**Product: robotic lawn mower for small gardens**

**Who and why**
- Garden chains sell it under their own names to owners of lawns up to 300 m² who don't want to mow.
- The chains compare offers every year. Each wants its own accent colour without a new product.

**Cutting and driving**
- Stays inside a boundary wire and returns to its base by itself.
- Cuts at least 140 mm per pass, at 2,900 rpm.
- Height set by hand without tools, covering at least 30 to 40 mm.
- Drives at 0.35 m/s or more and climbs 25%.
- Runs one hour per charge on 18 V, drawing 34 W on average.

**Safety and environment**
- Lives outdoors all season; IP56. Goes home in rain.
- Notices a bump from any side.
- Blades stand still within 2 s of a press on the stop control or a lift of the nose.
- Must pass EN 50636-2-107.
- Survives a 200 N palm push on the stop control and an 85 N knock on the nose.

**Size and mass**
- At most 550 × 350 × 250 mm and 7.5 kg, so that one person carries it in one hand.

**Must fit the existing base**
- Supplies 21 V, 1 A.
- Its level tongue is 50 mm wide and 7 mm thick, and reaches 100 mm past the base's face. Its underside is 119 mm above the ground.
- Two contact pads lie under the tongue's last 30 mm, 28 mm apart between centres.

**Volume, cost and maker**
- 20,000 a year.
- Works cost at most €130, without base and wire.
- The maker is a plastics moulder with a small metal shop. It has no paint line, and assembles by hand on one line.

# The design

**What the lawn and the slope ask**

I plan for 6.8 kg, which is 67 N. A 25% slope pulls back with 67 × 0.243 = 16.3 N, and I allow another 6.5 N for rolling in grass. On a 95 mm wheel radius, 22.8 N needs 2.2 N m, or 1.1 N m at each of two driven wheels.

A 160 mm cut at 0.4 m/s covers 0.16 × 0.4 × 3,600 = 230 m² an hour before overlap. With overlap, 300 m² takes at least two charges, and the mower works through the day.

**Two driven wheels and two casters**

Four driven wheels would grip better, but need two more gearmotors or a chain on each side, and they scrub the turf in turns. The €130 decides against them. Two rear wheels drive and steer by their difference in speed, and two casters carry the nose. The battery lies behind the axle, which puts weight on the driven wheels.

Each wheel has a brushless planetary gearmotor rated 2 N m, with 4 N m peak, against the 1.1 N m needed. At 241°/s it gives 0.40 m/s.

The width limit settles how the motors lie. Each unit is 94 mm long. Both lie in one line between seats 214 mm apart, which leaves 26 mm between their ends for the leads. Even a 350 mm body would add only about 17 mm a side, so units 30 mm longer would leave no room for the leads.

A 6900 ball bearing in a flange carries the shaft close to the wheel. The middle of the tread stands only 19 mm outside it.

**A dry box inside a loose shell**

IP56 and a bump from any side pull against each other. If the outer skin were also the sealed housing, its joint would have to move at every knock. A sprung strip on the nose would miss the sides. So a sealed tub and lid carry everything, and a separate shell floats over them on four rubber posts. This costs a second skin in mass and tooling.

The shell moves 6 mm each way, until a ring under it meets a bollard on the lid. An 85 N knock at the bollard's top bends it with 85 × 7.5 = 640 N mm; over 160 mm³ that is 4 MPa. Two magnets in the shell stand straight over Hall sensors under the lid, so the field falls whichever way the shell goes. They don't tell the side, and the controller has to back off and try another heading.

A 4 mm sponge cord in a groove 2.9 mm deep seals the lid. Twelve screws outside the cord squeeze it by 1.1 mm. A membrane vent lets the box breathe.

**Blades that give way**

A rigid steel bar of 160 × 20 × 2 mm weighs 50 g and holds 5 J at 2,900 rpm. That is too much to throw at a stone or a shoe. Three 2.5 g blades swing on shoulder screws instead, and each carries about 0.45 J. They pull outward with 0.0025 kg × 0.062 m × (304 rad/s)² = 14 N. The screws enter flanged inserts set from above, so a pull on a blade can't draw an insert out.

The motor reaches 2,900 rpm without gears, so the disc's hub sits directly on its shaft. A toothed shield, closed at its two sides, surrounds the blades and reaches 5 mm below them.

**Setting the height from below**

A knob on top would need another sealed hole in the lid, under a shell that moves. A motor would cost more. Instead the owner turns the blade shield from below by two grips. The motor's cup has three pins in helical tracks with a lead of 90 mm, so 40° each way gives 10 mm: heights of 25, 35 and 45 mm. A lip seal round the cup closes the gap to the drum.

So steep a lead can run back. About 8 N of cutter weight gives 8 × 90 / 2π = 0.11 N m, and the motor's peak adds 0.2. A leaf spring in three grooves has to hold that 0.31 N m. I estimate 0.4 to 0.5, still to be tested.

**Stop, lift, rain and docking**

The stop button is a red bar hinged at its front. After 7° its rear wall lands on the lid, about 5 mm from a wall of the lid's raised part. That landing takes about two thirds of a 200 N push on the button's middle, and the hinge most of the rest. A magnet signals through the lid, so no wire crosses the seal there.

When the nose is lifted, the caster stems drop 5 mm and their magnets leave their sensors. Hardware gates shut the blade's bridge down even if the controller hangs. But the stems stay in when the tail is lifted by its grip, and slide back when the mower is turned over to set the height. A tilt sensor on the main board therefore shuts these gates too, without the controller, and they stay shut until the owner presses a key. It trips at 18°, which leaves 4° above the slope's 14° for bumps; whether that is enough on rough ground is to be tested. If the mower faces uphill, its tail can rise through 32° before the sensor trips. The shield's rear edge, 201 mm behind the casters' axles, has then risen by 201 × sin 32° = 107 mm, and a foot fits under it. So the tail needs a lift sensor of its own, which isn't in the model yet. Two steel studs near the stop button sense rain. Two coils on a board across the nose pick up the boundary wire.

The base's tongue is level, while the body is pitched 5° nose down. Over 60 mm the tongue therefore comes 5 mm closer to the lid. It clears the funnel's floor and then presses the two bronze contacts by about 2.5 mm. A rib stops them at 3.3 mm.

**Battery**

Five 18650 cells of 2.5 Ah give 18 V × 2.5 Ah = 45 Wh. At 34 W that is 79 minutes. Cells of 2 Ah would give 64, and thick grass or an aged pack takes more than the 4 minutes left over. The larger ones have the same size, but need half an hour more on the base. The pack comes out through a hatch from below.

**Materials and processes at 20,000 a year**

This volume pays for injection moulds, so the shapes have draft and even walls.
- Outer skin: ASA, for sunlight. With no paint line, the accent colour has to be the plastic's own. So the skirt, rear trims and hub covers are separate pieces, and a chain's colour changes without touching the shell.
- Tub, lid, drum and wheels: PP with 30% glass, stiff and indifferent to water.
- Motor cup, motor flanges, blade disc and caster forks: PA6 with 30% glass, for heat and load. The flange's bearing seat is bored after moulding.
- Wheels are moulded over a sintered steel hub, so the nut clamps metal and not plastic. The TPE tread is moulded over the wheel.
- Stems, axles, studs and blade screws are headed from stainless wire, blades and contacts stamped. Only the blade hub is turned from bar.
- One mould makes both battery halves, and five identical Hall boards serve all magnets. Both choices serve the cost aim.

Motors, bearings, seals, cells, protection module, connectors, switch and vent are bought.

**Leads, assembly and service**

The blade motor's lead has a loop that flexes through the 80° of height setting. The lid's leads also lie in loops, so the lid can be held 120 mm above the tub while they are plugged in.

The cutter unit goes into the tub from above, the drives from the sides and the casters from below. Boards, lid and battery follow, then disc and wheels. The shell snaps on last and pulls off for service. Blades change from below with a hex key.

**Check against the brief**

- Size: met, about 475 × 315 × 220 mm, with a grip at the tail.
- Mass: not shown yet. The planned 6.8 kg is close to the 7.5 kg allowed, so the pieces' masses have to be added up before release.
- Cut and heights: met, 160 mm; 25, 35 and 45 mm. The leaf spring's hold is to be tested.
- Blade speed: 2,900 rpm at the motor's rated 18 V. Whether it keeps this up as the pack sinks below 18 V has to be worked out from the motor's curve.
- Driving speed: met, 0.40 m/s.
- 25% slope: torque met. Grip is to be tested on wet grass, and on rough ground whether bumps trip the tilt sensor, which has only 4° to spare there. The nose may lift at about 3 N m on both wheels together, by estimate, and there is no ballast. The controller must start gently.
- One hour: to be tested in thick grass and with an aged pack. A new battery gives 79 minutes by its nominal energy, which leaves 19 minutes. The hour needs 34 of the 45 Wh, so it is missed once losses and ageing together take more than 24%.
- 300 m²: to be tested over a full day.
- Boundary wire and the way home: to be tested.
- Base: fits by size; contact to be tested. Five full cells need all of its 21 V, and the charging diode takes a part, so the charge they reach has to be worked out.
- IP56: to be tested, above all the greased seal round the cup.
- Bump from any side, and rain: to be tested.
- Blades still in 2 s: missed if the controller fails, otherwise to be tested. Braking is meant to take 0.3 s, but if the controller fails the disc only coasts. The gates must therefore short the motor's windings, so that it brakes without the controller; the load on bridge and leaf spring has to be worked out.
- 200 N push and 85 N knock: the bollard sees 4 MPa; its ring, the button, lid and skirt are to be tested.
- EN 50636-2-107: open until the gates brake the disc and the tail has its lift sensor, then to be tested.
- Accent colour: met.
- €130: not costed.
- 20,000 a year by hand on one line: the assembly time is still to be worked out.

The model below still lacks the braking gates and the tail's lift sensor. They hold up its release: hands and feet come near the blades.

design.py (build123d, millimetres) builds the pieces and their assembly, and ends with product, the parts list, where each made piece names the folder of its shop programs. Its other words: bodies: what moves as one, the first standing still; joins: how the copies of a body hold; joints: a tree, each at 0 in the pose drawn; holds_by: the pair that keeps a setting, or hand, or load; lifted: off the floor for this move; stops: copies that meet at the end of a range; rolls: how it runs on the floor; springs: their two ends; cables: drawn only; order: each copy with the way it comes from, and how far; show: about six seconds of the product at work; along: threaded on before the wire is fixed; flexes: a piece that bends as the hinge; bends: pressed aside as the other moves; yearly: how many are made in a year; spec: the ratings, loads, sizes and flows of such a product; turn: leaves its place by turning; drives: what moves each axis. Part 1 of 3:

FILE: design.py
import copy
import functools
import math

from build123d import *

UP = (Align.CENTER, Align.CENTER, Align.MIN)
AXLE_Z, PITCH = 95, 5  # the body is pitched nose down about the axle
BODY = Pos(0, 0, AXLE_Z) * Rot(PITCH, 0, 0) * Pos(0, 0, -AXLE_Z)


# ---- Features that many pieces share
SMALL, LARGE = 2.9, 3.5  # thread-forming screws
PILOT = {SMALL: 2.3, LARGE: 2.8}
CLEAR = {SMALL: 3.3, LARGE: 4.0}
BOSS = {SMALL: 6.2, LARGE: 7.4}
PCB = 1.6


def tan(degrees):
    return math.tan(math.radians(degrees))


def polar(r, degrees):
    return r * math.cos(math.radians(degrees)), r * math.sin(math.radians(degrees))


def both(*points):
    """Each point, and its twin on the other side."""
    return [(side * p[0], *p[1:]) for p in points for side in (1, -1)]


def peg(d, root, tip, draft=1.0):
    """A round boss or core pin, d across at its tip and wider toward its root."""
    radii = [d / 2 + abs(tip - root) * tan(draft), d / 2][:: 1 if tip > root else -1]
    floor = Plane.XY.offset(min(root, tip))
    return Solid.make_cone(*radii, abs(tip - root), floor) if draft else Solid.make_cylinder(d / 2, abs(tip - root), floor)


def rod(d, z0, z1):
    return peg(d, z0, z1, 0)


def pilot(screw, mouth, floor):
    """The cored hole for a thread-forming screw, with its lead-in."""
    way, r = math.copysign(1, floor - mouth), PILOT[screw] / 2 + 0.04
    return turned([(0, mouth), (r + 0.4, mouth), (r, mouth + way * 0.5), (r - abs(floor - mouth) * tan(0.6), floor), (0, floor)])


def turned(profile):
    """The solid of revolution of an outline of (radius, height)."""
    return Solid.revolve(Face(Wire.make_polygon([(r, 0, z) for r, z in profile])), 360, Axis.Z)


def frame(x0, x1, y0, y1, r, z, grow=0.0):
    """A level rectangle with round corners, grown all round."""
    face = Face.make_rect(x1 - x0 + 2 * grow, y1 - y0 + 2 * grow, Plane(((x0 + x1) / 2, (y0 + y1) / 2, z)))
    return (face.fillet_2d(max(r + grow, 0.2), face.vertices()) if r else face).outer_wire()


def pad(x0, x1, y0, y1, r, root, tip, draft=1.0, grow=0.0):
    """A block with these sizes at its root, and narrower toward its tip."""
    return Solid.make_loft([frame(x0, x1, y0, y1, r, root, grow), frame(x0, x1, y0, y1, r, tip, grow - abs(tip - root) * tan(draft))], True)


def rib(a, b, thick, root, tip, draft=0.6):
    run = Vector(*b) - Vector(*a)
    return pad(0, run.length, -thick / 2, thick / 2, 0, root, tip, draft).moved(Pos(*a) * Rot(0, 0, math.degrees(math.atan2(run.Y, run.X))))


def prism(points, way):
    return Solid.extrude(Face(Wire.make_polygon(points)), way)


def through_x(profile, half=200):
    """An outline of (y, z), run right across."""
    return prism([(-half, y, z) for y, z in profile], (2 * half, 0, 0))


def put(shape, *places, mode=Mode.ADD):
    """Adds or cuts a feature at each of the places."""
    add([copy.deepcopy(shape).moved(p if isinstance(p, Location) else Pos(*p)) for p in places] or shape, mode=mode, clean=False)


def cut(shape, *places):
    put(shape, *places, mode=Mode.SUBTRACT)


def around(count, first=0.0):
    return [Rot(0, 0, first + 360 * k / count) for k in range(count)]


def done(builder):
    return builder.part.clean().solid()


# ---- Sculpted bodies: lofts through sections whose corners are blended
FULL = None  # a corner that is blended over the whole of its two sides


def blended(points, blends):
    """A closed outline; each corner is blended over the length given for it."""
    count, edges = len(points), []

    def foot(k, m):
        mine, other, side = blends[k % count], blends[m % count], points[m % count] - points[k % count]
        if mine is FULL:
            return points[k % count] + side / 2 if other is FULL else foot(m, k)
        return points[k % count] + side.normalized() * min(mine, 0.45 * side.length)

    for k in range(count):
        if blends[k] != 0:
            edges.append(Edge.make_bezier(foot(k, k - 1), points[k], foot(k, k + 1)))
        if FULL not in (blends[k], blends[(k + 1) % count]):
            edges.append(Edge.make_line(foot(k, k + 1), foot(k + 1, k)))
    return Wire(edges)


def facing(points):
    return sum((a.cross(b) for a, b in zip(points, points[1:] + points[:1])), Vector()).normalized()


def faired(cage, between=3):
    """More sections, on fair curves through the given ones."""
    last = len(cage) - 1
    rails = [Edge.make_spline(list(rail), parameters=list(range(last + 1))).geom_adaptor() for rail in zip(*cage)]
    return [[Vector(rail.Value(k / between)) for rail in rails] for k in range(last * between + 1)]


def sculpt(sections, blends, wall=0.0, ruled=False):
    """The solid through the sections, less a wall all round (a negative wall lets it grow). The end sections are flat."""
    cage = [[Vector(*p) for p in row] for row in sections]
    if not ruled:
        cage = faired(cage)
    middle = lambda row: sum(row, Vector()) / len(row)
    hand = math.copysign(1, facing(cage[0]).dot(middle(cage[1]) - middle(cage[0])))
    wires = []
    for i, row in enumerate(cage):
        moved, end = [], i in (0, len(cage) - 1)
        for j, p in enumerate(row):
            runs = [(cage[k + 1][j] - cage[k][j]).normalized() for k in (i - 1, i) if 0 <= k < len(cage) - 1]
            run = sum(runs, Vector())
            a, b = (run.cross(side).normalized() * hand for side in (p - row[j - 1], row[(j + 1) % len(row)] - p))
            step = (a + b) * (wall / (1 + a.dot(b)) * 2 / run.length if not end else wall / (1 + a.dot(b)))
            if blends[j] is FULL:
                step *= math.sqrt((1 + a.dot(b)) / 2) ** 0.5
            moved.append(p + (step - run * (step.dot(facing(row)) / run.dot(facing(row))) if end else step))
        wires.append(blended(moved, blends))
    return Solid.make_loft(wires, ruled)


def across(half):
    """The left half of a symmetric outline, and its mirror image; a point on the middle plane counts once."""
    return [*half, *[(-p[0], *p[1:]) for p in half[::-1] if p[0]]]


def pair(shape):
    return [shape, shape.mirror(Plane.YZ)]


# ---- The skin, in the body's frame
SKIN = 3.4  # wall of shell and skirts
SEAM, NOSE_SEAM = 95, 109  # where grey meets blue
SEAM_REBATE = (0.9, 1.2)  # the groove along that seam: depth, height
ARCH_R, ARCH_FLARE = 110, 3  # the arches run out at this angle, where the mould's halves shut on each other
# plan at the seam, from the nose round to the tail: x, y, and how far it leans in over 100 of height, below and above
PLAN = [(0, -334, 13, 17), (50, -332, 13, 17), (104, -316, 11, 17), (139, -298, 7, 16), (154, -262, 2, 11), (155, -205, 2, 6), (155, -140, 2, 1.5),
        (159, -30, 2, 1.5), (159, 50, 2, 1.5), (145, 124, 2, 2), (90, 134, 2, 2), (0, 136, 2, 2)]
KNUCKLE = 99
# shoulders: y, height at the middle, crest x and height, height of the chamfer at x = 165
DECK = [(-345, 125, 124, 116, 78), (-300, 155, 127, 139, 103), (-265, 170, 130, 151, 120), (-224, 181, 131, 162, 133), (-180, 192, 130, 170, 141), (-135, 199, 129, 176, 144), (-90, 198, 126, 177, 142)]
# The fine diamond grain of the waist is etched into the mould
# waist: y, the valley's x and height, x of the flank at 190, height of the sill at x = 166
WAIST = [(-84, 132, 143, 122, 72), (-106, 133, 142, 123, 72), (-128, 135, 139, 125, 72), (-150, 139, 131, 130, 74), (-172, 147, 115, 143, 77), (-196, 149, 109, 146, 79), (-222, 149, 106, 145, 81),
         (-248, 150, 103, 142, 84), (-274, 156, 95, 146, 85)]
# wheel arches, from the tail over the axle: the middle, the valley, the crown, the brow and the cheek
HAUNCH = [[(0, 160, 30), (84, 154, 30), (122, 148, 30), (152, 136, 30), (164, 108, 30)],
          [(0, 151, 80), (84, 146, 80), (121, 139, 80), (150, 129, 80), (164, 104, 80)],
          [(0, 138, 129), (84, 132, 129), (120, 127, 130), (148, 119, 128), (164, 99, 121)],
          [(0, 122, 171), (84, 116, 170), (119, 112, 175), (145, 102, 168), (164, 82, 152)],
          [(0, 101, 199), (85, 94, 200), (121, 89, 208), (149, 78, 196), (164, 61, 175)],
          [(0, 55, 200), (88, 52, 201), (125, 48, 216), (152, 42, 210), (164, 35, 192)],
          [(0, 5, 192), (88, 5, 198), (126, 5, 217), (154, 3, 213), (164, 0, 198)],
          [(0, -42, 184), (88, -42, 194), (126, -40, 214), (153, -39, 211), (164, -34, 193)],
          [(0, -88, 176), (86, -86, 188), (124, -84, 208), (150, -80, 200), (164, -65, 175)],
          [(0, -126, 164), (80, -124, 180), (113, -119, 197), (138, -114, 181), (164, -87, 150)],
          [(0, -150, 140), (66, -152, 158), (92, -149, 172), (126, -138, 158), (164, -99, 119)],
          [(0, -160, 90), (60, -164, 100), (84, -164, 108), (120, -150, 102), (164, -102, 82)],
          [(0, -164, 30), (58, -168, 30), (82, -168, 30), (118, -154, 30), (164, -103, 30)]]
# spine, from the tail to the chin: the middle, the edge, the buried foot of the flank, and a point inside
SPINE = [[(0, 106, 170), (46, 102, 170), (58, 88, 170), (40, 66, 170)],
         [(0, 99, 203), (57, 92, 202), (77, 88, 188), (50, 62, 171)],
         [(0, 72, 209), (80, 68, 205), (101, 70, 189), (60, 52, 168)],
         [(0, 30, 210), (86, 28, 205), (112, 28, 188), (70, 24, 160)],
         [(0, -22, 211), (86, -22, 205), (114, -22, 187), (70, -22, 155)],
         [(0, -84, 209), (82, -84, 201), (116, -84, 181), (70, -80, 150)],
         [(0, -150, 201), (74, -149, 192), (116, -147, 173), (70, -140, 140)],
         [(0, -220, 189), (64, -218, 181), (108, -214, 158), (66, -205, 125)],
         [(0, -278, 177), (54, -274, 169), (90, -266, 143), (60, -255, 112)],
         [(0, -315, 165), (49, -305, 159), (77, -292, 132), (52, -278, 104)],
         [(0, -335, 140), (44, -324, 137), (73, -304, 119), (48, -286, 94)],
         [(0, -344, 106), (40, -335, 108), (72, -314, 98), (46, -290, 84)],
         [(0, -349, 70), (36, -343, 70), (68, -316, 70), (46, -292, 70)]]
# sunk lamp panel: its rim on the skin, and the foot of its bevel
LAMP_RIM = [(48, -265, 165), (130, -267, 149), (136, -284, 138), (131, -297, 100), (100, -314, 100), (65, -326, 100), (36, -331, 121)]
LAMP_FOOT = [(52, -271, 159), (124, -274, 143), (130, -284, 133), (126, -293, 107), (97, -309, 107), (68, -320, 108), (44, -322, 125)]
LAMP_WAY = Vector(0.35, -0.75, 0.55).normalized()
SILL_RIB = [(75, -314, 113, 11), (68.5, -324, 102.5, 5)]  # a wedge across the panel's sill: x, y, height and width of each end
# lamp: x, y of its face at 80, its brow's y and height, height at y = -240
LAMP = [(30, -329, -309, 145, 178), (62, -326, -305, 144, 169), (92, -317, -297, 143, 163), (116, -305, -285, 141, 158), (140, -286, -266, 135, 148)]
# well round the console: x, y and height of its lip
WELL = [(0, -167, 195), (44, -164, 194), (72, -134, 195), (81, -70, 202), (82, 0, 205), (78, 62, 205), (56, 86, 205), (0, 88, 206)]
WELL_BEVEL, WELL_FOOT = 7, 181


def inward(ring, k):
    """The level way in, square to a ring at its point k."""
    return Vector(0, 0, 1).cross(Vector(*ring[(k + 1) % len(ring)][:2]) - Vector(*ring[k - 1][:2])).normalized()


@functools.cache
def plan_body(wall):
    ring = across(PLAN)
    level = lambda z: [Vector(x, y, z) + inward(ring, k) * (above if z > KNUCKLE else below) * (z - KNUCKLE) / 100 for k, (x, y, below, above) in enumerate(ring)]
    return sculpt([level(z) for z in (35, KNUCKLE, 230)], [FULL] * len(ring), wall, ruled=True)


def well_body(wall):
    ring = across(WELL)
    level = lambda inset, z: [Vector(x, y, z(lip)) + inward(ring, k) * inset for k, (x, y, lip) in enumerate(ring)]
    rings = [level(WELL_BEVEL + 1.5, lambda lip: WELL_FOOT - (not wall)), level(WELL_BEVEL, lambda lip: lip - 5), level(-WELL_BEVEL, lambda lip: lip + 5), level(-WELL_BEVEL - 1, lambda lip: 235)]
    return sculpt(rings, [FULL] * len(ring), -wall, ruled=True)


def lamp_recess(wall):
    rim, foot = ([Vector(*p) for p in loop] for loop in (LAMP_RIM, LAMP_FOOT))
    centre = sum(foot, Vector()) / len(foot)
    flat = lambda loop, size, depth: [centre + (p - centre - LAMP_WAY * (p - centre).dot(LAMP_WAY)) * size + LAMP_WAY * depth for p in loop]
    inner, outer = [f + (f - r) * 0.8 for r, f in zip(rim, foot)], [r + (r - f) * 0.8 for r, f in zip(rim, foot)]
    window = sculpt([flat(inner, 0.5, -30), inner, outer, flat(outer, 1.5, 60)], [0, 5, 5, 7, FULL, 6, 0], -wall, ruled=True)
    lamp = sculpt([[(x, face, 80), (x, y, z), (x, -240, back), (x, -240, 80)] for x, face, y, z, back in LAMP], [0, 6, 0, 0], wall)
    return window - lamp


@functools.cache
def shell_body(wall):
    """The shell as one solid; with a wall, the room inside it."""
    deck = sculpt([across([(0, y, top), (x, y, z), (165, y, low), (165, y, 20)]) for y, top, x, z, low in DECK], [FULL, 3, 0, 0, 0, 0, 3], wall)
    waist = sculpt([[(x, y, z), (flank, y, 190), (185, y, 190), (185, y, sill - 8), (166, y, sill)] for y, x, z, flank, sill in WAIST], [2, 0, 0, 0, 0], -wall)
    hub = lambda p: (150, p[1] * 0.3, 30 if p[2] == 30 else 60 + (p[2] - 60) * 0.3)
    haunch = sculpt([across([*row, hub(row[4])]) for row in HAUNCH], [FULL, 10, 5, 3, 0, 0, 0, 0, 3, 5, 10], wall)
    spine = sculpt([across(row) for row in SPINE], [FULL, 2.5, 0, 0, 0, 0, 2.5], wall)
    with BuildPart() as body:
        add(deck)
        add(pair(waist) + pair(lamp_recess(wall).solid()), mode=Mode.SUBTRACT)
        add(haunch)
        add(spine)
        with Locations((0, -5, 20)):
            Box(340, 150, 125, align=UP)
        add(plan_body(wall), mode=Mode.INTERSECT)
        add(well_body(wall), mode=Mode.SUBTRACT)
    return body.part.solid()


# ---- Shell, skirts and slot surround
TAIL_GAP, TAIL_GAP_TOP = 62, 148  # opening for the carrying grip
SKIRT_Z = 35  # the skirt's lower edge runs level with the ground
TRIM_Z = 41
SIDE_PANEL, SIDE_PANEL_DEEP = [(-173, 110), (-176, 55), (-320, 76), (-320, 110)], 0.6  # sunk in each side of the skirt, and running out at its corner
COMB_GAPS, COMB_PITCH, COMB_HALF, COMB_RISE, COMB_DEEP = 19, 7.4, 80, 8, 6.5
GATE_FLAT = (-337.1, 70, 75)  # on the tips of the two middle teeth, where the gate is cut off: y, foot and top
# screws of the skirts: x, y, height of the joint, direction of the wall
SKIRT_EARS = [(141, -135, 100, 0), (136, -215, 134, 0), (108, -290, 108, -55), (67, -305, 108, -80)]
TRIM_EARS = [(101, 117, 137, 90), (126, 112, 139, 60)]
EAR_SEAT = 2.5
SHELL_GATE, GATE_ROOM = (155.3, -120), (-5.4, -0.3, -4.2, 4.2)  # a pocket in the skirt takes what is left of the shell's gate
NOSE_FLANGE = (68, -314, 2.2)  # it stiffens the skirt's upper edge against a knock: half width, rear edge, thickness
HOOKS, TONGUE = [(89, 127.2), (113, 123.6)], (9, 2.4, 5)  # tongues of the trims, held by fins of the shell against a knock
LINER_X, LINER_Y = (108, 137), 102.8  # a web behind each wheel keeps its dirt from the trim's screws
POSTS = both((40, -204), (58, 95))
POST_SCREWS, SOCKET_TOP = 16, 172
BUMP = 6  # the shell's travel each way
BOLLARD, BOLLARD_D, BOLLARD_TOP = (0, -208), 12, 178  # it ends that travel, in a ring under the shell
BUMP_MAGNETS, BUMP_MAGNET_Z = both((48, -168)), 176
MAGNET_D, MAGNET_H = 8, 3
SLOT_HALF, SLOT_LOW, SLOT_HIGH = 38, 135, 163
THROAT_HALF, THROAT_LOW, THROAT_HIGH = 30, 143, 156
SLOT_SCREWS, SLOT_SEAT, SLOT_TAB = both((34, 149.5)), -299, 2.4
SLOT_PROUD = 1  # the surround stands out of the nose


def below_seam():
    """All that lies under the shell's lower edge."""
    step = [(63, SEAM), (39, NOSE_SEAM)]
    nose = prism([(x, -400, z) for x, z in across([*step[::-1], (63, 0)])], (0, 100, 0))
    return Solid.make_box(460, 600, SEAM, Plane((-230, -410, 0))) + nose


def wheel_arches():
    y, rise = polar(ARCH_R, ARCH_FLARE)
    z = AXLE_Z + rise
    foot = y + z * tan(ARCH_FLARE)
    rim = [Edge.make_three_point_arc((110, -y, z), (110, 0, AXLE_Z + ARCH_R), (110, y, z)), *Wire.make_polygon([(110, y, z), (110, foot, 0), (110, -foot, 0), (110, -y, z)], close=False).edges()]
    return pair(Solid.extrude(Face(Wire(rim)), (120, 0, 0)))


def tail_gap():
    return prism([(x, 104, z) for x, z in across([(TAIL_GAP - 10, TAIL_GAP_TOP), (TAIL_GAP - 3, TAIL_GAP_TOP - 8), (TAIL_GAP + 5, 0)])], (0, 86, 0))


def slot_ring(y, half, low, high, r):
    return blended([Vector(x, y, z) for x, z in across([(half, high), (half - 1.5, low)])], [r] * 4)


def slot_window(grow=0.0):
    """The surround's outline, narrowing into the nose."""
    return Solid.make_loft([slot_ring(-340, SLOT_HALF + 0.8 + grow, SLOT_LOW - 0.6 - grow, SLOT_HIGH + 3 + grow, 2), slot_ring(SLOT_SEAT, SLOT_HALF + grow, SLOT_LOW - grow, SLOT_HIGH - 3.4 + grow, 2)], True)


def sill_rib():
    return Solid.make_loft([Wire.make_polygon([(x + dx, y, z) for dx, z in across([(wide / 6, top), (wide / 2, top - 5)])]) for x, y, top, wide in SILL_RIB], True)


@functools.cache
def make_shell():
    ears = mirrored(SKIRT_EARS + TRIM_EARS)
    sockets = [(x + dx, y) for x, y in POSTS for dx in (-POST_SCREWS, POST_SCREWS)]
    fence = BOLLARD_D + 2 * BUMP - 2 * 23 * tan(1)
    with BuildPart() as room:
        put(shell_body(SKIN))
        cut(peg(BOSS[LARGE] - 0.4, 45, 0, 0.6) - pilot(LARGE, 0, 45), *[ear[:3] for ear in ears])
        cut(peg(BOSS[SMALL], 210, SOCKET_TOP, 0.6) - pilot(SMALL, SOCKET_TOP, 210), *sockets)
        cut(peg(MAGNET_D + 3.6, 205, BUMP_MAGNET_Z) - magnet_seat(BUMP_MAGNET_Z, 205), *BUMP_MAGNETS)
        cut(peg(fence + 4.4, 200, BOLLARD_TOP - 4) - peg(fence, BOLLARD_TOP - 5, BOLLARD_TOP + 23), BOLLARD)
        cut([rib((x, y - 9.2), (x, 145), 2.6, 168, SEAM + 0.4, 0.5) - pad(x - 3, x + 3, y - TONGUE[1] / 2 - 0.25, 150, 0, SEAM, SEAM + TONGUE[2] + 0.5) for x, y in both(*HOOKS)])
        cut([pad(x - 5.5, x + 5.5, SLOT_SEAT, SLOT_SEAT + SLOT_TAB, 0, z - 4, 180, -0.5) for x, z in SLOT_SCREWS])
    with BuildPart() as shell:
        put(shell_body(0))
        put(pair(sill_rib()))
        cut(room.part)
        cut([below_seam(), slot_window(0.3)])
        cut([*wheel_arches(), tail_gap()])
        put([rib(*[(side * x, LINER_Y) for x in LINER_X], 2.8, 190, SEAM + 3, 0.5) & shell_body(SKIN / 2) for side in (1, -1)])
        cut([prism([(x + dx, SLOT_SEAT - 0.4, z + dz) for dx, dz in across([(0.9, 1.9), (1.6, 1), (1.8, -5)])], (0, 4, 0)) for x, z in SLOT_SCREWS])
    return shell.part.solid()


def magnet_seat(mouth, floor):
    r = MAGNET_D / 2 + 0.06  # room for glue
    return turned([(0, mouth), (r + 0.3, mouth), (r, mouth + 0.4), (r, mouth + MAGNET_H), (r - 0.6, mouth + MAGNET_H), (r - 0.6 - (floor - mouth) * tan(1), floor), (0, floor)])


def under_skirt():
    """What lies below the skirt's lower edge, with the gaps of its comb."""
    ground = prism([(x, -420, z) for x, z in across([(COMB_HALF - 7, SKIRT_Z + COMB_RISE), (COMB_HALF, SKIRT_Z), (240, SKIRT_Z), (240, -60)])], (0, 420, 0))
    gap = prism([(x, -335, SKIRT_Z + COMB_RISE + z) for x, z in across([(1, COMB_DEEP), (2.1, COMB_DEEP - 1.2), (2.6, -1)])], (0, 30, 0))
    return (ground + [gap.moved(Pos(COMB_PITCH * (k - COMB_GAPS // 2), 0)) for k in range(COMB_GAPS)]).moved(BODY.inverse())


def shelves(ears, root, tip):
    return [pad(-6.5, 40, -6.5, 6.5, 6, root, tip, 3 if tip < root else -3).moved(Pos(x, y) * Rot(0, 0, way)) for x, y, z, way in ears]


def mirrored(ears):
    return [(*p, 180 - way if p[0] < 0 else way) for x, y, z, way in ears for p in both((x, y, z))]


def blue_band(ears, gussets, keep, scrap, hooks=()):
    """A length of the band under the seam, with a cup for each screw on a shelf with two gussets; these are so deep at the screw and at the wall."""
    slope = prism([(x, -9, SEAM - z) for x, z in ((-1, 0), (-1, gussets[0]), (17, gussets[1]), (41, gussets[1]), (41, 0))], (0, 18, 0))
    with BuildPart() as room:
        put(plan_body(SKIN))
        cut(shelves([*ears, *((x, y + 3, SEAM, 90) for x, y in hooks)], SEAM + 1, SEAM - SKIN))
        for x, y, z, way in ears:
            cut([(rib((-1, side), (40, side), 1.8, SEAM - 1, SEAM - gussets[1]) & slope).moved(Pos(x, y) * Rot(0, 0, way)) for side in (-5.3, 5.3)])
    with BuildPart() as band:
        put(plan_body(0))
        cut(room.part)
        put(keep, mode=Mode.INTERSECT)
        put(below_seam(), mode=Mode.INTERSECT)
        for shape in scrap:
            cut(shape)
        for x, y in hooks:
            put(rib((x - TONGUE[0] / 2, y), (x + TONGUE[0] / 2, y), TONGUE[1], SEAM - 1, SEAM + TONGUE[2], 1))
        put([peg(10.4, SEAM - 1, z, 0.8).moved(Pos(x, y)) for x, y, z, way in ears])
        cut([peg(7.2, SEAM - SKIN, z - EAR_SEAT, 0.8).moved(Pos(x, y)) for x, y, z, way in ears])
        cut([rod(CLEAR[LARGE], SEAM - SKIN, z).moved(Pos(x, y)) for x, y, z, way in ears])
    return band.part.solid()


def gate_pocket():
    return pad(*GATE_ROOM, 0, SEAM, SEAM - 0.7, 5).moved(Pos(*SHELL_GATE))


@functools.cache
def seam_rebate():
    deep, high = SEAM_REBATE
    return Solid.make_box(400, 520, 30, Plane((-200, -360, SEAM - 10))) - below_seam().moved(Pos(0, 0, -high)) - plan_body(deep)


def side_panels():
    outline = Face(blended([Vector(130, y, z) for y, z in SIDE_PANEL], [0, 9, 0, 0]))
    return pair((Solid.extrude(outline, (40, 0, 0)) - plan_body(0).moved(Pos(-SIDE_PANEL_DEEP, -1.5 * SIDE_PANEL_DEEP))).solid())


def make_front_skirt():
    (half, back, thick), (front, foot, top) = NOSE_FLANGE, GATE_FLAT
    with BuildPart() as skirt:
        put(blue_band(mirrored(SKIRT_EARS), (5, 14), Solid.make_box(400, 300, 150, Plane((-200, -360, 10))), [wheel_arches(), under_skirt(), seam_rebate(), side_panels(), gate_pocket()]))
        put((below_seam() - below_seam().moved(Pos(0, 0, -thick))) & Solid.make_box(2 * half, 30, 40, Plane((-half, back - 30, SEAM - 10))) & plan_body(SKIN / 2))
        put((pad(-COMB_PITCH, COMB_PITCH, front, front + 2, 0, foot, top, 0.6) - under_skirt()).solids())
    return done(skirt)


@functools.cache
def make_left_trim():
    return blue_band(TRIM_EARS, (18, 18), Solid.make_box(200, 100, 100, Plane((0, 60, TRIM_Z))), [wheel_arches(), tail_gap(), seam_rebate()], HOOKS)


def make_right_trim():
    return make_left_trim().mirror(Plane.YZ)


def throat(wall):
    """The funnel that leads the base's tongue to the contacts."""
    lip = [(THROAT_HALF + 0.5, -313, THROAT_HIGH + 0.3), (THROAT_HALF + 0.5, -320, THROAT_LOW - 0.5)]
    rings = [[(THROAT_HALF, SLOT_SEAT + 2 + bool(wall), THROAT_HIGH), (THROAT_HALF, SLOT_SEAT + 2 + bool(wall), THROAT_LOW)], lip,
             [(THROAT_HALF + 6, -323, THROAT_HIGH + 3), (THROAT_HALF + 4, -329, THROAT_LOW - 6)], [(THROAT_HALF + 7, -345, THROAT_HIGH + 5), (THROAT_HALF + 5, -345, THROAT_LOW - 7)]]
    return sculpt([across(ring) for ring in rings], [1.5] * 4, -wall, ruled=True)


def make_slot_surround():
    along_y = [Pos(x, 0, z) * Rot(-90, 0, 0) for x, z in SLOT_SCREWS]
    with BuildPart() as hollow:
        put(Solid.make_loft([slot_ring(y, SLOT_HALF - wall, SLOT_LOW + wall, THROAT_HIGH + 3.8 - wall, 1) for y, wall in ((SLOT_SEAT + 1, 1.9), (-325, 2.3))], True))
        put(shell_body(SKIN), mode=Mode.INTERSECT)
        cut(throat(1.9))
        cut([pad(-5, 5, -2.6, 2.6, 0, SLOT_SEAT + 2, SLOT_SEAT - 30, -0.7).moved(place) for place in along_y])
    with BuildPart() as surround:
        put(shell_body(0).moved(Pos(0, -SLOT_PROUD)) & slot_window())
        cut([throat(0), *hollow.solids()])
        cut(pilot(SMALL, SLOT_SEAT, SLOT_SEAT - 14), *along_y)
    return surround.part.solid()


# ---- Console, keypad film and stop bar
HUMP_TOP = 172  # the lid's top, on which they stand
CAP_WALL = 2.6
# from the nose round to the rear: foot x, y, height of the shoulder, and x, y of the flat top
CONSOLE = [(0, -148, 198, 0, -92), (43, -143, 198, 32, -92), (58, -108, 198, 46, -82), (63, -40, 200, 51, -36), (59, 29, 202, 49, 23)]
CONSOLE_FOOT, CONSOLE_TOP, CONSOLE_BLENDS = HUMP_TOP + 1, 206.5, [FULL, FULL, FULL, FULL, 2, 2, FULL, FULL, FULL]
BEZEL = 1.8  # the keypad stands on a bevelled plinth
BULKHEAD_Y, CONSOLE_GASKET = 5, (4, 1.5)  # they shut the keypad off from the wet
CONSOLE_SCREWS, CONSOLE_SEAT = both((44, -4), (32, -104)), 187  # on cups that rise from the lid
FILM, FILM_T = [(0, -89), (31, -89), (44, -80), (49, -36), (47, 20)], 0.2  # clear, and printed on its back but for a window over the lamps
KEY_Y, KEY_PITCH, KEY_WINDOW = -33, 26, 18
KEYS = [(0, KEY_Y), *both((KEY_PITCH, KEY_Y)), (0, KEY_Y + KEY_PITCH), (0, KEY_Y - KEY_PITCH)]
KEY_BOARD, KEY_BOARD_TOP, KEY_SCREWS = (76, 73), 196.5, [(x, KEY_Y + y) for x in (-17, 17) for y in (-17, 17)]
STOP = [(58.5, 30, 204, 49, 37), (58, 57, 206, 49, 55), (36, 70, 208, 32, 64), (0, 70, 208, 0, 65)]
STOP_FOOT, STOP_TOP = 179, 212
STOP_PIVOT_Y, STOP_ARM_X, STOP_ARM_W, STOP_ARM_TOP, TRUNNION_D = 13, 30, 6, 191, 6
CRADLE_X, STOP_ARM_END = STOP_ARM_X + STOP_ARM_W / 2 + 2.4, STOP_PIVOT_Y - 4
STOP_SPRING, STOP_MAGNET, STOP_MAGNET_Z = (0, 50), (18, 51), 178
SPRING_D, SPRING_WIRE, SPRING_FITTED = 12, 0.9, STOP_TOP - CAP_WALL - HUMP_TOP
STOP_SWING = 7


def cap_body(plan, blends, foot, top, wall):
    """A cap with leaning sides, a bevelled shoulder and a band that rises to its flat top."""
    ring = across(plan)
    ring = [(x, y, z, math.copysign(tx, x), ty) for x, y, z, tx, ty in ring]
    turn = math.copysign(1, facing([Vector(*p[:2]) for p in ring]).Z)
    level = lambda inset, z: [Vector(x, y, z(high)) + inward(ring, k) * turn * inset for k, (x, y, high, _, _) in enumerate(ring)]
    rings = [level(0, lambda high: foot - bool(wall)), level(1.2, lambda high: high - 2), level(2.6, lambda high: high), [(tx, ty, top) for *_, tx, ty in ring]]
    if not wall:
        return sculpt(rings, blends, ruled=True)
    return sculpt([rings[0], level(1.4, lambda high: high - 0.3), rings[3]], blends, wall, ruled=True) & Solid.make_box(300, 400, 60, Plane((-150, -200, top - wall - 60)))


def film_face(grow, z):
    ring = [Vector(x, y, z) for x, y in across(FILM)]
    return Face(blended([p - inward([tuple(q) for q in ring], k) * grow for k, p in enumerate(ring)], [FULL, FULL, FULL, FULL, 3, 3, FULL, FULL, FULL]))


def arm_notches():
    return [pad(x - 4.8, x + 4.8, 22, 34, 0, HUMP_TOP - 1, STOP_ARM_TOP, 3.2) for x, in both((STOP_ARM_X,))]


def make_console():
    roof = CONSOLE_TOP - CAP_WALL
    plinth = lambda grow, top, deep: Solid.make_loft([film_face(grow + 0.85 * down, top - down).outer_wire() for down in (deep, 0)], True)
    with BuildPart() as room:
        put(cap_body(CONSOLE, CONSOLE_BLENDS, CONSOLE_FOOT, CONSOLE_TOP - BEZEL, CAP_WALL))
        put(plinth(-1, roof, BEZEL + 0.4))
        cut(rib((-70, BULKHEAD_Y), (70, BULKHEAD_Y), 2.2, CONSOLE_TOP, CONSOLE_FOOT, 0.55))
        cut(peg(BOSS[LARGE] - 0.4, CONSOLE_TOP, CONSOLE_SEAT, 0.6), *CONSOLE_SCREWS)
        cut(peg(BOSS[SMALL], CONSOLE_TOP, KEY_BOARD_TOP), *KEY_SCREWS)
        cut([rib((x, STOP_PIVOT_Y - 4), (x, STOP_PIVOT_Y + 4), 2.6, CONSOLE_TOP, STOP_FOOT + TRUNNION_D / 2 + 0.3) for x, in both((CRADLE_X,))])
    with BuildPart() as console:
        put(cap_body(CONSOLE, CONSOLE_BLENDS, CONSOLE_FOOT, CONSOLE_TOP - BEZEL, 0))
        put(plinth(1, CONSOLE_TOP, BEZEL + 2))
        cut(room.part)
        cut(Solid.extrude(film_face(0.3, CONSOLE_TOP - FILM_T), (0, 0, 1)))
        cut(rod(KEY_WINDOW, roof - 1, CONSOLE_TOP), *KEYS)
        cut([pilot(LARGE, CONSOLE_SEAT, roof - (4 if y < CONSOLE[0][4] else 0.6)).moved(Pos(x, y)) for x, y in CONSOLE_SCREWS])
        cut(pilot(SMALL, KEY_BOARD_TOP, roof + 0.7), *KEY_SCREWS)
        cut(arm_notches())
    return console.part.solid()


def make_console_gasket():
    (wide, thick), foot = CONSOLE_GASKET, [(x, y, 0) for x, y, *_ in across(CONSOLE)]
    outline = lambda inset: Face(blended([Vector(p) + inward(foot, k) * inset for k, p in enumerate(foot)], CONSOLE_BLENDS))
    with BuildPart() as gasket:
        for inset, mode in ((0, Mode.ADD), (wide, Mode.SUBTRACT)):
            ahead = Solid.make_box(200, 200, thick, Plane((-100, BULKHEAD_Y + wide / 2 - 0.2 - inset - 200, 0)))
            put(Solid.extrude(outline(inset), (0, 0, thick)) & ahead, mode=mode)
    return gasket.part.solid()


def make_keypad_film():
    with BuildPart() as film:
        extrude(film_face(0, 0), FILM_T, dir=(0, 0, 1))
    return film.part


def make_stop_bar():
    blends, roof = [1.5, FULL, FULL, FULL, FULL, FULL, 1.5], STOP_TOP - CAP_WALL
    with BuildPart() as room:
        put(cap_body(STOP, blends, STOP_FOOT, STOP_TOP, CAP_WALL))
        cut(peg(MAGNET_D + 3.6, STOP_TOP, STOP_MAGNET_Z, 0.6), STOP_MAGNET)
        cut(peg(8, STOP_TOP, roof - 4), STOP_SPRING)
        cut([rib((x, STOP[0][1]), (x, STOP[-1][1] + 2), 2.5, STOP_TOP, STOP_FOOT, 0.5) for x, in both((STOP_ARM_X,))])  # they carry the arms on to the rear wall
    with BuildPart() as bar:
        put(cap_body(STOP, blends, STOP_FOOT, STOP_TOP, 0))
        cut(room.part)
        cut(magnet_seat(STOP_MAGNET_Z, roof), STOP_MAGNET)
        cut(peg(4.6, roof - 4, roof), STOP_SPRING)
        put([rib((x, STOP_ARM_END), (x, STOP[0][1] + 2), STOP_ARM_W, STOP_FOOT, STOP_ARM_TOP, 1) for x, in both((STOP_ARM_X,))])
        put(rod(TRUNNION_D, -2, CRADLE_X - STOP_ARM_X + 3), *[Pos(side * STOP_ARM_X, STOP_PIVOT_Y, STOP_FOOT) * Rot(0, side * 90, 0) for side in (1, -1)])
    return bar.part.solid()


# ---- Sealed chassis: tub, lid and what they carry
WALL = 3.5
RIM, RIM_DRAFT, RIM_T, RIM_W, EAR_T = 126, 6.5, 6.2, 6, 4.5  # the joint lies level in the body's frame
BASIN = (-99, 99, -282, 112, 30)
CORD_D, GROOVE_W, GROOVE_DEEP, GROOVE_OUT = 4, 5, 2.9, 1.5
RIM_SCREWS = both(*[(109.5, y) for y in (62, -42, -130, -222)], (52, -292.5), (35, 122.5))
REAR_FLOOR, MID_FLOOR, NOSE_FLOOR = 62, 76, 82
SEAT_X, SEAT_SCREWS = 107, [(y, z) for y in (-26, 26) for z in (-17, 17)]  # faces for the wheel drives
GEAR_D = 42
CUTTER_Y, DRUM_SCREWS = -125, [polar(52, a) for a in (60, 120, 240, 300)]
CASTERS, HOLDER_SCREWS, DOME_TOP = both((72, -256)), [(25, -9), (25, 9)], 107
HALL_REACH, HALL_Z = 19, 108  # from a Hall board's screw to its sensor
HALL_PIN, HALL_PIN_HOLE = (-11.5, 2), 2.5  # a moulded pin clocks each board, and takes it only right side up
BAY, BAY_ROOF = (-70, 70, 26.5, 98, 4), 87.4
XT60, XT60_AT, XT60_FACE, XT60_SEAT, XT60_FLANGE = (8, 16), (60.5, 73), 84, 98, 3  # the battery's plug and panel socket, with room for a finger before and behind
XT60_SCREWS = [(XT60_AT[0], XT60_AT[1] + side * 12.5) for side in (1, -1)]
HATCH_SCREWS = both((80, 38), (80, 86))
MAIN_BOARD, MAIN_Y, MAIN_Z = (152, 110), 7, 119
MAIN_SCREWS = both((50, -43), (44, 56))
WIRE_BOARD, WIRE_Y, WIRE_Z, WIRE_SCREWS = (172, 22), -224, 93, both((55, -224))
GRIP_HALF, GRIP_END, GRIP_LOW = 52, 142, 116
PANEL_X, PANEL_DROP, PANEL_HOLE = 36, 32, 12.2  # main switch and vent sit in the tail, sheltered by the grip
SWITCH_AT, VENT_AT = (BODY * Pos(x, BASIN[3] - PANEL_DROP * tan(RIM_DRAFT), RIM - PANEL_DROP) * Rot(-90 - RIM_DRAFT, 0, 0) for x, in both((PANEL_X,)))
CUT_Z, CUT_TRAVEL, CUT_TURN = 35, 10, 40  # the middle cutting height; travel and turn each way
SCALE_R, SCALE_TICKS = 101, (5, 8, 11)  # engraved under the floor, one for each height: the longer, the higher


def basin(wall):
    """The tub's outside; with a wall, the room in it."""
    floor = [(130, REAR_FLOOR), (-26, REAR_FLOOR), (-30, MID_FLOOR), (-200, MID_FLOOR), (-204, NOSE_FLOOR), (-310, NOSE_FLOOR)]
    above = through_x([*[(y + 0.8 * wall, z + wall) for y, z in floor], (-310, 160), (130 + 0.8 * wall, 160)])
    return pad(*BASIN, RIM, 40, RIM_DRAFT, -wall).moved(BODY) & above


def rim_ears():
    return [Pos(x, y) * Rot(0, 0, (0 if x > 0 else 180) if abs(x) > BASIN[1] else math.copysign(90, y)) for x, y in RIM_SCREWS]


def holder_screws(x, y):
    return [(x - math.copysign(dx, x), y + dy) for dx, dy in HOLDER_SCREWS]


def sideways(side, x=SEAT_X):
    """z points outward along the axle."""
    return Pos(side * x, 0, AXLE_Z) * Rot(0, 0, 90 - 90 * side) * Rot(90, 90, 0)


def panel_hole(reach=1):
    return peg(PANEL_HOLE, reach, -WALL - 0.5, 3)


def hall_pins(places, root, seat):
    """For each Hall board, a pad beside its boss, with the pin that clocks it."""
    through = seat + math.copysign(PCB + 1, seat - root)
    return [(peg(4.4, root, seat) + peg(HALL_PIN_HOLE - 0.2, seat, through)).moved(place * Pos(*HALL_PIN)) for place in places]


CASTER_HALLS = [Pos(x, y) * Rot(0, 0, 180 * (x > 0)) * Pos(HALL_REACH, 0) for x, y in CASTERS]


def make_tub():
    cutter_screws = [(x, CUTTER_Y + y) for x, y in DRUM_SCREWS]
    holders = [p for caster in CASTERS for p in holder_screws(*caster)]
    over_seats = through_x([(-18, RIM - RIM_T - 1), (-10, RIM - EAR_T), (14, RIM - EAR_T), (22, RIM - RIM_T - 1)])  # the rim is thinner there, and stands on a rib
    gusset = Solid.make_loft([frame(-17, -4.9, -1.3, 1.3, 0, 0), frame(-17, -15.5, -1.15, 1.15, 0, -12)], True)
    seats, bolts = [sideways(side) for side in (1, -1)], [sideways(side) * Pos(y, z) for side in (1, -1) for y, z in SEAT_SCREWS]
    under_rim = lambda depth: Solid.make_box(300, 500, 100, Plane((-150, -320, RIM - depth - 100))).moved(BODY)
    with BuildPart() as tub:
        put(basin(0))
        put(pad(*BASIN, RIM, RIM - RIM_T, RIM_DRAFT, RIM_W) - over_seats, BODY)
        hood = pad(-GRIP_HALF, GRIP_HALF, 90, GRIP_END, 10, 145, GRIP_LOW) & under_rim(0)
        put(hood - (pad(-GRIP_HALF, GRIP_HALF, 80, GRIP_END, 10, GRIP_LOW - 1, 145, 1, -WALL) & under_rim(WALL)))
        put(pad(-8, 5.5, -5.5, 5.5, 5, RIM, RIM - EAR_T, RIM_DRAFT), *[BODY * ear for ear in rim_ears()])
        put(gusset, *[Pos((BODY * ear * Pos(0, 0, RIM - EAR_T + 0.5)).position) * Rot(*ear.orientation) for ear in rim_ears()])
        put(peg(GEAR_D + 7.6, -16, 0), *seats)
        put(pad(-1.2, 1.2, GEAR_D / 2 + 1, GEAR_D / 2 + 6.2, 0, -12, -3), *seats)
        put(peg(BOSS[LARGE], -16, 0), *bolts)
        cut(basin(WALL))
        cut(pad(*BASIN, RIM, RIM - GROOVE_DEEP, RIM_DRAFT, GROOVE_OUT + GROOVE_W / 2 + 0.3) - pad(*BASIN, RIM, RIM - GROOVE_DEEP, -RIM_DRAFT, GROOVE_OUT - GROOVE_W / 2 - 0.3), BODY)
        cut(peg(CLEAR[LARGE], RIM, RIM - EAR_T, RIM_DRAFT), *[BODY * Pos(*p) for p in RIM_SCREWS])
        cut(peg(GEAR_D + 0.4, 0, -18, 0.6), *seats)
        cut(pilot(LARGE, 0, -10.2), *bolts)
        # battery bay, open from below
        put(pad(*BAY, REAR_FLOOR + 1, BAY_ROOF + 2.6, 1, 2.6))
        put(peg(BOSS[LARGE], REAR_FLOOR + 1, REAR_FLOOR + 13), *HATCH_SCREWS)
        put(peg(BOSS[SMALL], BAY_ROOF + 1, XT60_SEAT), *XT60_SCREWS)
        # pillars and bosses for the boards
        roots = [BAY_ROOF if y > 0 else MID_FLOOR for x, y in MAIN_SCREWS]
        put([turned([(0, z + 1), (7, z + 1), (5, MAIN_Z - 11.5), (3.3, MAIN_Z - 9.5), (3.1, MAIN_Z), (0, MAIN_Z)]).moved(Pos(*p)) for p, z in zip(MAIN_SCREWS, roots)])
        put(peg(BOSS[SMALL], NOSE_FLOOR + 1, WIRE_Z), *WIRE_SCREWS)
        put(peg(BOSS[SMALL], NOSE_FLOOR + 1, HALL_Z), *CASTER_HALLS)
        # closed domes over the casters, and the seat of the cutter
        put(peg(21, NOSE_FLOOR + 1, DOME_TOP), *CASTERS)
        put(hall_pins(CASTER_HALLS, DOME_TOP - 1, HALL_Z))
        put(peg(BOSS[LARGE], NOSE_FLOOR + 1, NOSE_FLOOR + 13), *holders)
        put(peg(BOSS[LARGE], MID_FLOOR + 1, MID_FLOOR - 9), *cutter_screws)
        put([rib((x, -32), (x, -199), 2.6, MID_FLOOR + 1, MID_FLOOR + 14) for x in (-64, 64)])
        put([rib((-92.5, y), (92.5, y), 2.6, MID_FLOOR + 1, MID_FLOOR + 13) for y in (-64, -186)])
        put([rib((side * 63, y), (side * 93.5, y), 2.6, MID_FLOOR + 1, MID_FLOOR + 13) for side in (1, -1) for y in (-105, -145)])
        cut(pad(*BAY, REAR_FLOOR, BAY_ROOF))
        cut([turned([(0, z), (4.6, z), (2.7, MAIN_Z - 12.5), (0, MAIN_Z - 12.5)]).moved(Pos(*p)) for p, z in zip(MAIN_SCREWS, roots)])
        cut(peg(15.7, NOSE_FLOOR, DOME_TOP - 2.5), *CASTERS)
        cut(peg(72, MID_FLOOR, MID_FLOOR + WALL), (0, CUTTER_Y))
        cut(pad(-XT60[0] / 2, XT60[0] / 2, -XT60[1] / 2, XT60[1] / 2, 0, BAY_ROOF + 4, BAY_ROOF - 1, -1, 0.25), XT60_AT)
        cut(pilot(SMALL, XT60_SEAT, XT60_SEAT - 8), *XT60_SCREWS)
        cut(panel_hole(), SWITCH_AT, VENT_AT)
        for long, turn, floor in zip(SCALE_TICKS, (-CUT_TURN, 0, CUT_TURN), (MID_FLOOR, REAR_FLOOR, MID_FLOOR)):
            cut(rib((SCALE_R, 0), (SCALE_R + long, 0), 1.6, floor, floor + 0.5, 15), Pos(0, CUTTER_Y) * Rot(0, 0, 90 + turn))
        cut(pilot(LARGE, REAR_FLOOR, REAR_FLOOR + 11), *HATCH_SCREWS)
        cut(pilot(LARGE, NOSE_FLOOR, NOSE_FLOOR + 11), *holders)
        cut(pilot(LARGE, MID_FLOOR + WALL, MID_FLOOR - 7.4), *cutter_screws)
        cut(pilot(SMALL, MAIN_Z, MAIN_Z - 9.5), *MAIN_SCREWS)
        cut(pilot(SMALL, WIRE_Z, WIRE_Z - 9), *WIRE_SCREWS)
        cut(pilot(SMALL, HALL_Z, NOSE_FLOOR + WALL), *CASTER_HALLS)
    return done(tub)


DECK_TOP, RIDGE_TOP, RIDGE_Y = 134, 143, -232
HUMP = (-86, 86, -182, 80, 30)
LID_HALL_Z = 161
# The sensors lie straight under their magnets, so that the field falls whichever way the shell is pushed
LID_HALLS = [Pos(x, y) * Rot(0, 0, way) * Pos(HALL_REACH, 0) for x, y, way in (*[(x, y, 180 * (x > 0)) for x, y in BUMP_MAGNETS], (*STOP_MAGNET, 0))]
PROW, PROW_TOP = (-14, 14, -221, -165, 12), 168  # it carries the bollard, and leads a knock into the hump's roof
CHANNEL_HALF = 35  # the base's tongue runs in here, over the heads of the contact screws
CONTACTS, CONTACT_W = both((14, -268)), 10
CONTACT_CROWN, CONTACT_STOP = 23, 5.5  # a rib behind the screw stops the bow before it takes a set
ELECTRODES = [(-56, 62), (-61, 55)]  # near enough for a drop to bridge them
GROMMET_AT, GROMMET_HOLE = (-22, -86), 22  # wide enough for the keypad lead's plug
BONDED_T, STUD_SEAL_D = 1, 6.4  # bonded seals
NUT_T, WASHER_T = 2.4, 0.5  # M3


def make_lid():
    caps = [(x + dx, y) for x, y in POSTS for dx in (-POST_SCREWS, POST_SCREWS)]
    step = lambda wall: through_x([(RIDGE_Y - 4 - 0.7 * wall, RIDGE_TOP + 1), (RIDGE_Y - 0.7 * wall, DECK_TOP - wall), (130, DECK_TOP - wall), (130, RIDGE_TOP + 1)])
    channel = lambda wall: pad(-CHANNEL_HALF, CHANNEL_HALF, -300, -220, 0, DECK_TOP - wall, RIDGE_TOP + 1, -10, 0.85 * wall)
    with BuildPart() as lid:
        put(pad(*BASIN, RIM, RIDGE_TOP, 2, -3.7))
        cut([step(0), channel(0)])
        put(pad(*BASIN, RIM, RIM + WALL + 0.5, 2, RIM_W))
        put(pad(*BASIN, RIM, RIM - 2.5, 8, -3.7))
        put(pad(*HUMP, DECK_TOP - 1, HUMP_TOP, 3))
        fillet(lid.faces().sort_by(Axis.Z)[-1].edges(), 5)
        put(pad(*PROW, DECK_TOP - 1, PROW_TOP, 2))
        put(pad(-9, 5.5, -5.5, 5.5, 5, RIM, RIM + WALL + 0.5, 2), *rim_ears())
        put(peg(BOSS[LARGE], RIM + 1, RIM + 12), *RIM_SCREWS)
        with BuildPart(mode=Mode.PRIVATE) as room:
            put(pad(*BASIN, RIM - 3, RIDGE_TOP - WALL, 2, -3.6 - WALL))
            cut([step(WALL), channel(WALL)])
            put(pad(*HUMP, DECK_TOP - WALL - 1, HUMP_TOP - WALL, 3, 0.15 - WALL))
            fillet(room.faces().sort_by(Axis.Z)[-1].edges(), 2)
            put(pad(*PROW, DECK_TOP - WALL - 1, PROW_TOP - WALL, 2, 0.1 - WALL))
        cut(room.part)
        put([rib((-81.5, y), (81.5, y), 2.4, HUMP_TOP - 1, HUMP_TOP - 10) for y in (24, -40, -70)])
        put([rib((side * (PROW[1] - 2), -190), (side * 93, -190), 2.4, DECK_TOP - 1, RIM + 1) for side in (1, -1)])
        put(peg(BOSS[SMALL], DECK_TOP - 1, DECK_TOP - 8.6), *caps)
        put(peg(BOSS[SMALL], HUMP_TOP - 1, LID_HALL_Z), *LID_HALLS)
        put(hall_pins(LID_HALLS, HUMP_TOP - 1, LID_HALL_Z))
        put(peg(8, HUMP_TOP - 1, HUMP_TOP + 4), STOP_SPRING)
        cut(peg(4, HUMP_TOP - WALL, HUMP_TOP + 2), STOP_SPRING)
        put([peg(BOLLARD_D, PROW_TOP - 1, BOLLARD_TOP).moved(Pos(*BOLLARD)), peg(BOLLARD_D, PROW_TOP - 1, PROW_TOP + 2.5, 35).moved(Pos(*BOLLARD))])
        cut(peg(BOLLARD_D - 5.6, PROW_TOP - WALL, BOLLARD_TOP - 3, 4), BOLLARD)
        for x, in both((CRADLE_X,)):
            notch = peg(TRUNNION_D + 0.3, -3, 3, 0).moved(Pos(x, STOP_PIVOT_Y, STOP_FOOT) * Rot(0, 90, 0))
            put(rib((x, STOP_PIVOT_Y - 5.8), (x, STOP_PIVOT_Y + 5.8), 3.6, HUMP_TOP - 1, STOP_FOOT, 1) - notch)
            put([rib((x, STOP_PIVOT_Y + side * 3.2), (x, STOP_PIVOT_Y + side * 5.6), 3.3, STOP_FOOT, STOP_FOOT + 2, 2) for side in (1, -1)])
        put([rib((x + side * (CONTACT_W / 2 + 1.2), y - 4), (x + side * (CONTACT_W / 2 + 1.2), y + 5), 2, DECK_TOP - 1, DECK_TOP + NUT_T + 1.6, 2) for x, y in CONTACTS for side in (1, -1)])
        put(rib((-CONTACT_W / 2, CONTACT_CROWN), (CONTACT_W / 2, CONTACT_CROWN), 2, DECK_TOP - 1, DECK_TOP + CONTACT_STOP, 2), *CONTACTS)
        cut(pilot(LARGE, RIM, RIM + 10), *RIM_SCREWS)
        cut(pilot(SMALL, DECK_TOP, DECK_TOP - 6.8), *caps)
        cut(pilot(SMALL, LID_HALL_Z, LID_HALL_Z + 9), *LID_HALLS)
        put(peg(11.6, HUMP_TOP - 1, CONSOLE_SEAT), *CONSOLE_SCREWS)
        cut(peg(7.2, HUMP_TOP - WALL, CONSOLE_SEAT - WALL), *CONSOLE_SCREWS)
        cut(rod(CLEAR[LARGE], CONSOLE_SEAT - WALL, CONSOLE_SEAT), *CONSOLE_SCREWS)
        for top, studs in ((HUMP_TOP, ELECTRODES), (DECK_TOP, CONTACTS)):
            cut(rod(3.2, top - WALL, top) + peg(STUD_SEAL_D + 0.2, top, top - BONDED_T), *studs)
        cut(rod(GROMMET_HOLE, HUMP_TOP - WALL, HUMP_TOP), GROMMET_AT)
    return done(lid)


def make_rim_seal():
    with BuildPart() as seal:
        path = frame(*BASIN, 0, GROOVE_OUT)
        with BuildSketch(Plane(path @ 0, z_dir=path % 0)):
            Circle(CORD_D / 2)
        sweep(path=path)
    return seal.part


# ---- Shell posts
POST_FOOT, POST_WAIST, POST_HEAD, POST_HIGH, POST_CAP_T, POST_EAR = 11, 3.8, 8, 31, 5, 3.5
SOCKET_T, SOCKET_DEEP, FINGER_TOP, FINGER_GAP = 3, SOCKET_TOP - DECK_TOP - POST_HIGH, 3.9, 1.6
# A steel stud in each post's head takes the push as the shell goes on: four fingers of the socket drop into its groove, and a firm pull frees it again
STUD_D, STUD_HEAD, STUD_FOOT, STUD_GROOVE, STUD_TIP, STUD_POINT = 6, (10, 2), POST_HIGH - 3.5, (5, 39.6, 41.6), 45, 3.6


def make_post_stud():
    """z = 0 is the post's foot."""
    r, (head, high), (waist, low, top) = STUD_D / 2 - 0.03, STUD_HEAD, STUD_GROOVE
    with BuildPart() as stud:
        put(turned([(0, STUD_FOOT), (head / 2 - 0.5, STUD_FOOT), (head / 2, STUD_FOOT + 0.5), (head / 2, STUD_FOOT + high), (r, STUD_FOOT + high), (r, low), (waist / 2, low), (waist / 2, top), (r, top),
                    (r, top + 0.6), (STUD_POINT / 2, STUD_TIP), (0, STUD_TIP)]))
    return done(stud)

def make_post():
    with BuildPart() as post:
        with BuildSketch(Plane.XZ):
            with BuildLine():
                Polyline((7.5, 3), (POST_FOOT, 3), (POST_FOOT, 0), (0, 0), (0, POST_HIGH), (POST_HEAD, POST_HIGH), (POST_HEAD, POST_HIGH - 5))
                ThreePointArc((POST_HEAD, POST_HIGH - 5), (POST_WAIST, POST_HIGH / 2 - 1), (7.5, 3))
            make_face()
        revolve()
        cut(make_post_stud())
    return done(post)


def make_post_cap():
    with BuildPart() as cap:
        put(peg(2 * POST_FOOT + 4.4, 0, POST_CAP_T, 2))
        put(pad(-POST_SCREWS - 4, POST_SCREWS + 4, -4, 4, 3.9, 0, POST_EAR, 2))
        cut([peg(2 * POST_FOOT - 0.2, 0, 2.5, 2), peg(17, POST_CAP_T, 2.5, 2)])
        cut(peg(CLEAR[SMALL], 0, POST_CAP_T), *both((POST_SCREWS, 0)))
    return done(cap)


def socket_bore():
    """A funnel, then the fingers' barbs: a gentle ramp on the way in, a steep one on the way out."""
    r, barb, catch = STUD_D / 2 + 0.1, STUD_GROOVE[0] / 2 + 0.05, DECK_TOP + STUD_GROOVE[2] - SOCKET_TOP - 0.3
    return [(5.5, -SOCKET_DEEP), (r + 0.06, 2 - SOCKET_DEEP), (r, catch - 1.7), (barb, catch - 0.4), (barb + 0.01, catch), (r + 0.45, FINGER_TOP)]


def make_post_socket():
    floor = 2.8 - SOCKET_DEEP
    with BuildPart() as fingers:
        put(peg(STUD_D + 2.1, floor, FINGER_TOP))
        cut(rib((-6, 0), (6, 0), FINGER_GAP + 0.3, FINGER_TOP, floor, 1), *around(4, 45)[:2])
    with BuildPart() as socket:
        put(peg(20, 0, -SOCKET_DEEP, 2))
        put(pad(-POST_SCREWS - 4.5, POST_SCREWS + 4.5, -5, 5, 4.5, 0, -SOCKET_T, 2))
        cut(peg(15.2, 0, floor, 2))
        put(fingers.solids())
        cut(turned([(0, -SOCKET_DEEP), *socket_bore(), (0, FINGER_TOP)]))
        cut(peg(CLEAR[SMALL], -SOCKET_T, 0), *both((POST_SCREWS, 0)))
    return done(socket)


# ---- Bent strips
def strip_path(steps, radius):
    """The middle line of a strip, from the origin along +x: (straight length, then turn to the left) in turn."""
    at, heading, edges = Vector(), 0, []
    for length, turn in steps:
        edges.append(Edge.make_line(at, at := at + Vector(*polar(length, heading))))
        if turn:
            centre = at + Vector(*polar(math.copysign(radius, turn), heading + 90))
            on_arc = lambda share: centre + (at - centre).rotate(Axis.Z, turn * share)
            edges.append(Edge.make_three_point_arc(at, on_arc(0.5), on_arc(1)))
            at, heading = on_arc(1), heading + turn
    return Wire(edges)


def bent_strip(steps, radius, thick, width):
    """A strip lying on z = 0, bent about y."""
    section = Face.make_rect(width, thick, Plane.YZ.shift_origin((0, 0, thick / 2)))
    return Solid.sweep(section, strip_path(steps, radius + thick / 2).transform_shape(Matrix((Pos(0, 0, thick / 2) * Rot(90, 0, 0)).wrapped.Transformation())))


CONTACT_T, CONTACT_R, CONTACT_STEPS, CONTACT_HOLE, CONTACT_BORE = 0.2, 3, [(9, 20), (17.5, -46), (19.6, 0)], 4.5, 3.2  # the tip is preloaded on the lid


def make_charging_contact():
    with BuildPart() as contact:
        put(bent_strip(CONTACT_STEPS, CONTACT_R, CONTACT_T, CONTACT_W))
        with Locations((CONTACT_HOLE, 0, CONTACT_T)):
            Hole(CONTACT_BORE / 2)
    return done(contact)


ELECTRODE = [(0, -12), (1.2, -12), (1.5, -11.6), (1.5, -0.6), (1.34, -0.6), (1.34, 0), (2.7, 0), (2.7, 2), (2.2, 2.6), (0, 2.6)]


def make_rain_electrode():
    with BuildPart() as electrode:
        put(turned(ELECTRODE))
    return done(electrode)


# ---- Battery and its hatch
CELL_D, CELL_L, CELL_PITCH, CELL_X = 18.6, 65, 19, -47  # largest 18650 size, IEC 61960
PACK, PACK_WALL, PACK_HALF, PACK_LIP = (-60, 60, -34.9, 34.9, 2.5), 1.6, 11.2, 1
PACK_AT = (-9, (BAY[2] + BAY[3]) / 2, REAR_FLOOR + 1 + PACK_HALF)
GUARD_X, GUARD = 49, (16, 56, 3)  # the protection module
LINK_T, GASKET_T, GASKET_W, HATCH_TOP, HATCH_T, HATCH_RIB = 0.2, 2, 5.5, REAR_FLOOR - 1.3, 3, 13
CELLS = [CELL_X + k * CELL_PITCH for k in range(5)]


def make_battery_half():
    with BuildPart() as half:
        put(pad(*PACK, 0, -PACK_HALF))
        cut(pad(*PACK, 0, PACK_WALL - PACK_HALF, 1, -PACK_WALL))
        for y in (-20, 20):
            cradle = rib((PACK[0] + 1, y), (CELLS[-1] + 10.5, y), 1.4, 1 - PACK_HALF, -4.5)
            put(cradle - [rod(CELL_D + 0.2, -2, 2).moved(Pos(x, y, 0) * Rot(90, 0, 0)) for x in CELLS])
            put(rib((CELLS[-1] + 9.6, y), (PACK[1] - 1, y), 1.5, 1 - PACK_HALF, -0.1) - pad(GUARD_X - GUARD[0] / 2 - 0.2, GUARD_X + GUARD[0] / 2 + 0.2, -30, 30, 0, 0, -GUARD[2] / 2, 3))
        lip = lambda tip, wide: pad(*PACK, 0, tip, 3, wide - PACK_WALL) - pad(*PACK, 0, tip, -3 if tip > 0 else 3, -PACK_WALL - 0.1 * (tip < 0))
        one_side = lambda start: Solid.make_box(140, 40, 4, Plane((-70, start, -2)))
        put(lip(PACK_LIP, 0.7) & one_side(0.2))  # a lip on one side and its step on the other locate the twin half
        cut(lip(-PACK_LIP - 0.1, 0.8) & one_side(-40))
        cut(rod(5.4, -4, 1), Pos(PACK[1], 0, 0) * Rot(0, 90, 0))
    return done(half)


def make_hatch():
    """Ribbed underneath, so that its gasket does not bow it."""
    low = HATCH_TOP - HATCH_T - HATCH_RIB
    with BuildPart() as hatch:
        put(pad(BAY[0] - 16, BAY[1] + 16, BAY[2] - 6.5, BAY[3] + 6.5, 10, HATCH_TOP, HATCH_TOP - HATCH_T, 3))
        put(pad(*BAY, HATCH_TOP - 1, REAR_FLOOR + 1, 2, -0.6) - pad(*BAY, HATCH_TOP - 1, REAR_FLOOR + 1, -2, -2.8))
        put([rib((x, BAY[2] + 2), (x, BAY[3] - 2), 1.8, HATCH_TOP - 1, REAR_FLOOR + 1, 2) for x in (PACK_AT[0] - 33, PACK_AT[0], PACK_AT[0] + 33)])
        put(rib((PACK_AT[0] + PACK[1] + 1.4, 34), (PACK_AT[0] + PACK[1] + 1.4, 54), 2, HATCH_TOP - 1, REAR_FLOOR + 7, 1))
        put(peg(7, HATCH_TOP - 1, REAR_FLOOR), *HATCH_SCREWS)
        put([rib((BAY[0] - 4, y), (BAY[1] + 4, y), 2, HATCH_TOP - 1, low) for y in (BAY[2] - 2.5, 50, 74, BAY[3] + 2.5)])
        put([rib((x, BAY[2] - 4.5), (x, BAY[3] + 4.5), 2, HATCH_TOP - 1, low) for x in (BAY[0] - 2, BAY[1] + 2)])
        cut(peg(CLEAR[LARGE], HATCH_TOP - HATCH_T, REAR_FLOOR), *HATCH_SCREWS)
    return done(hatch)
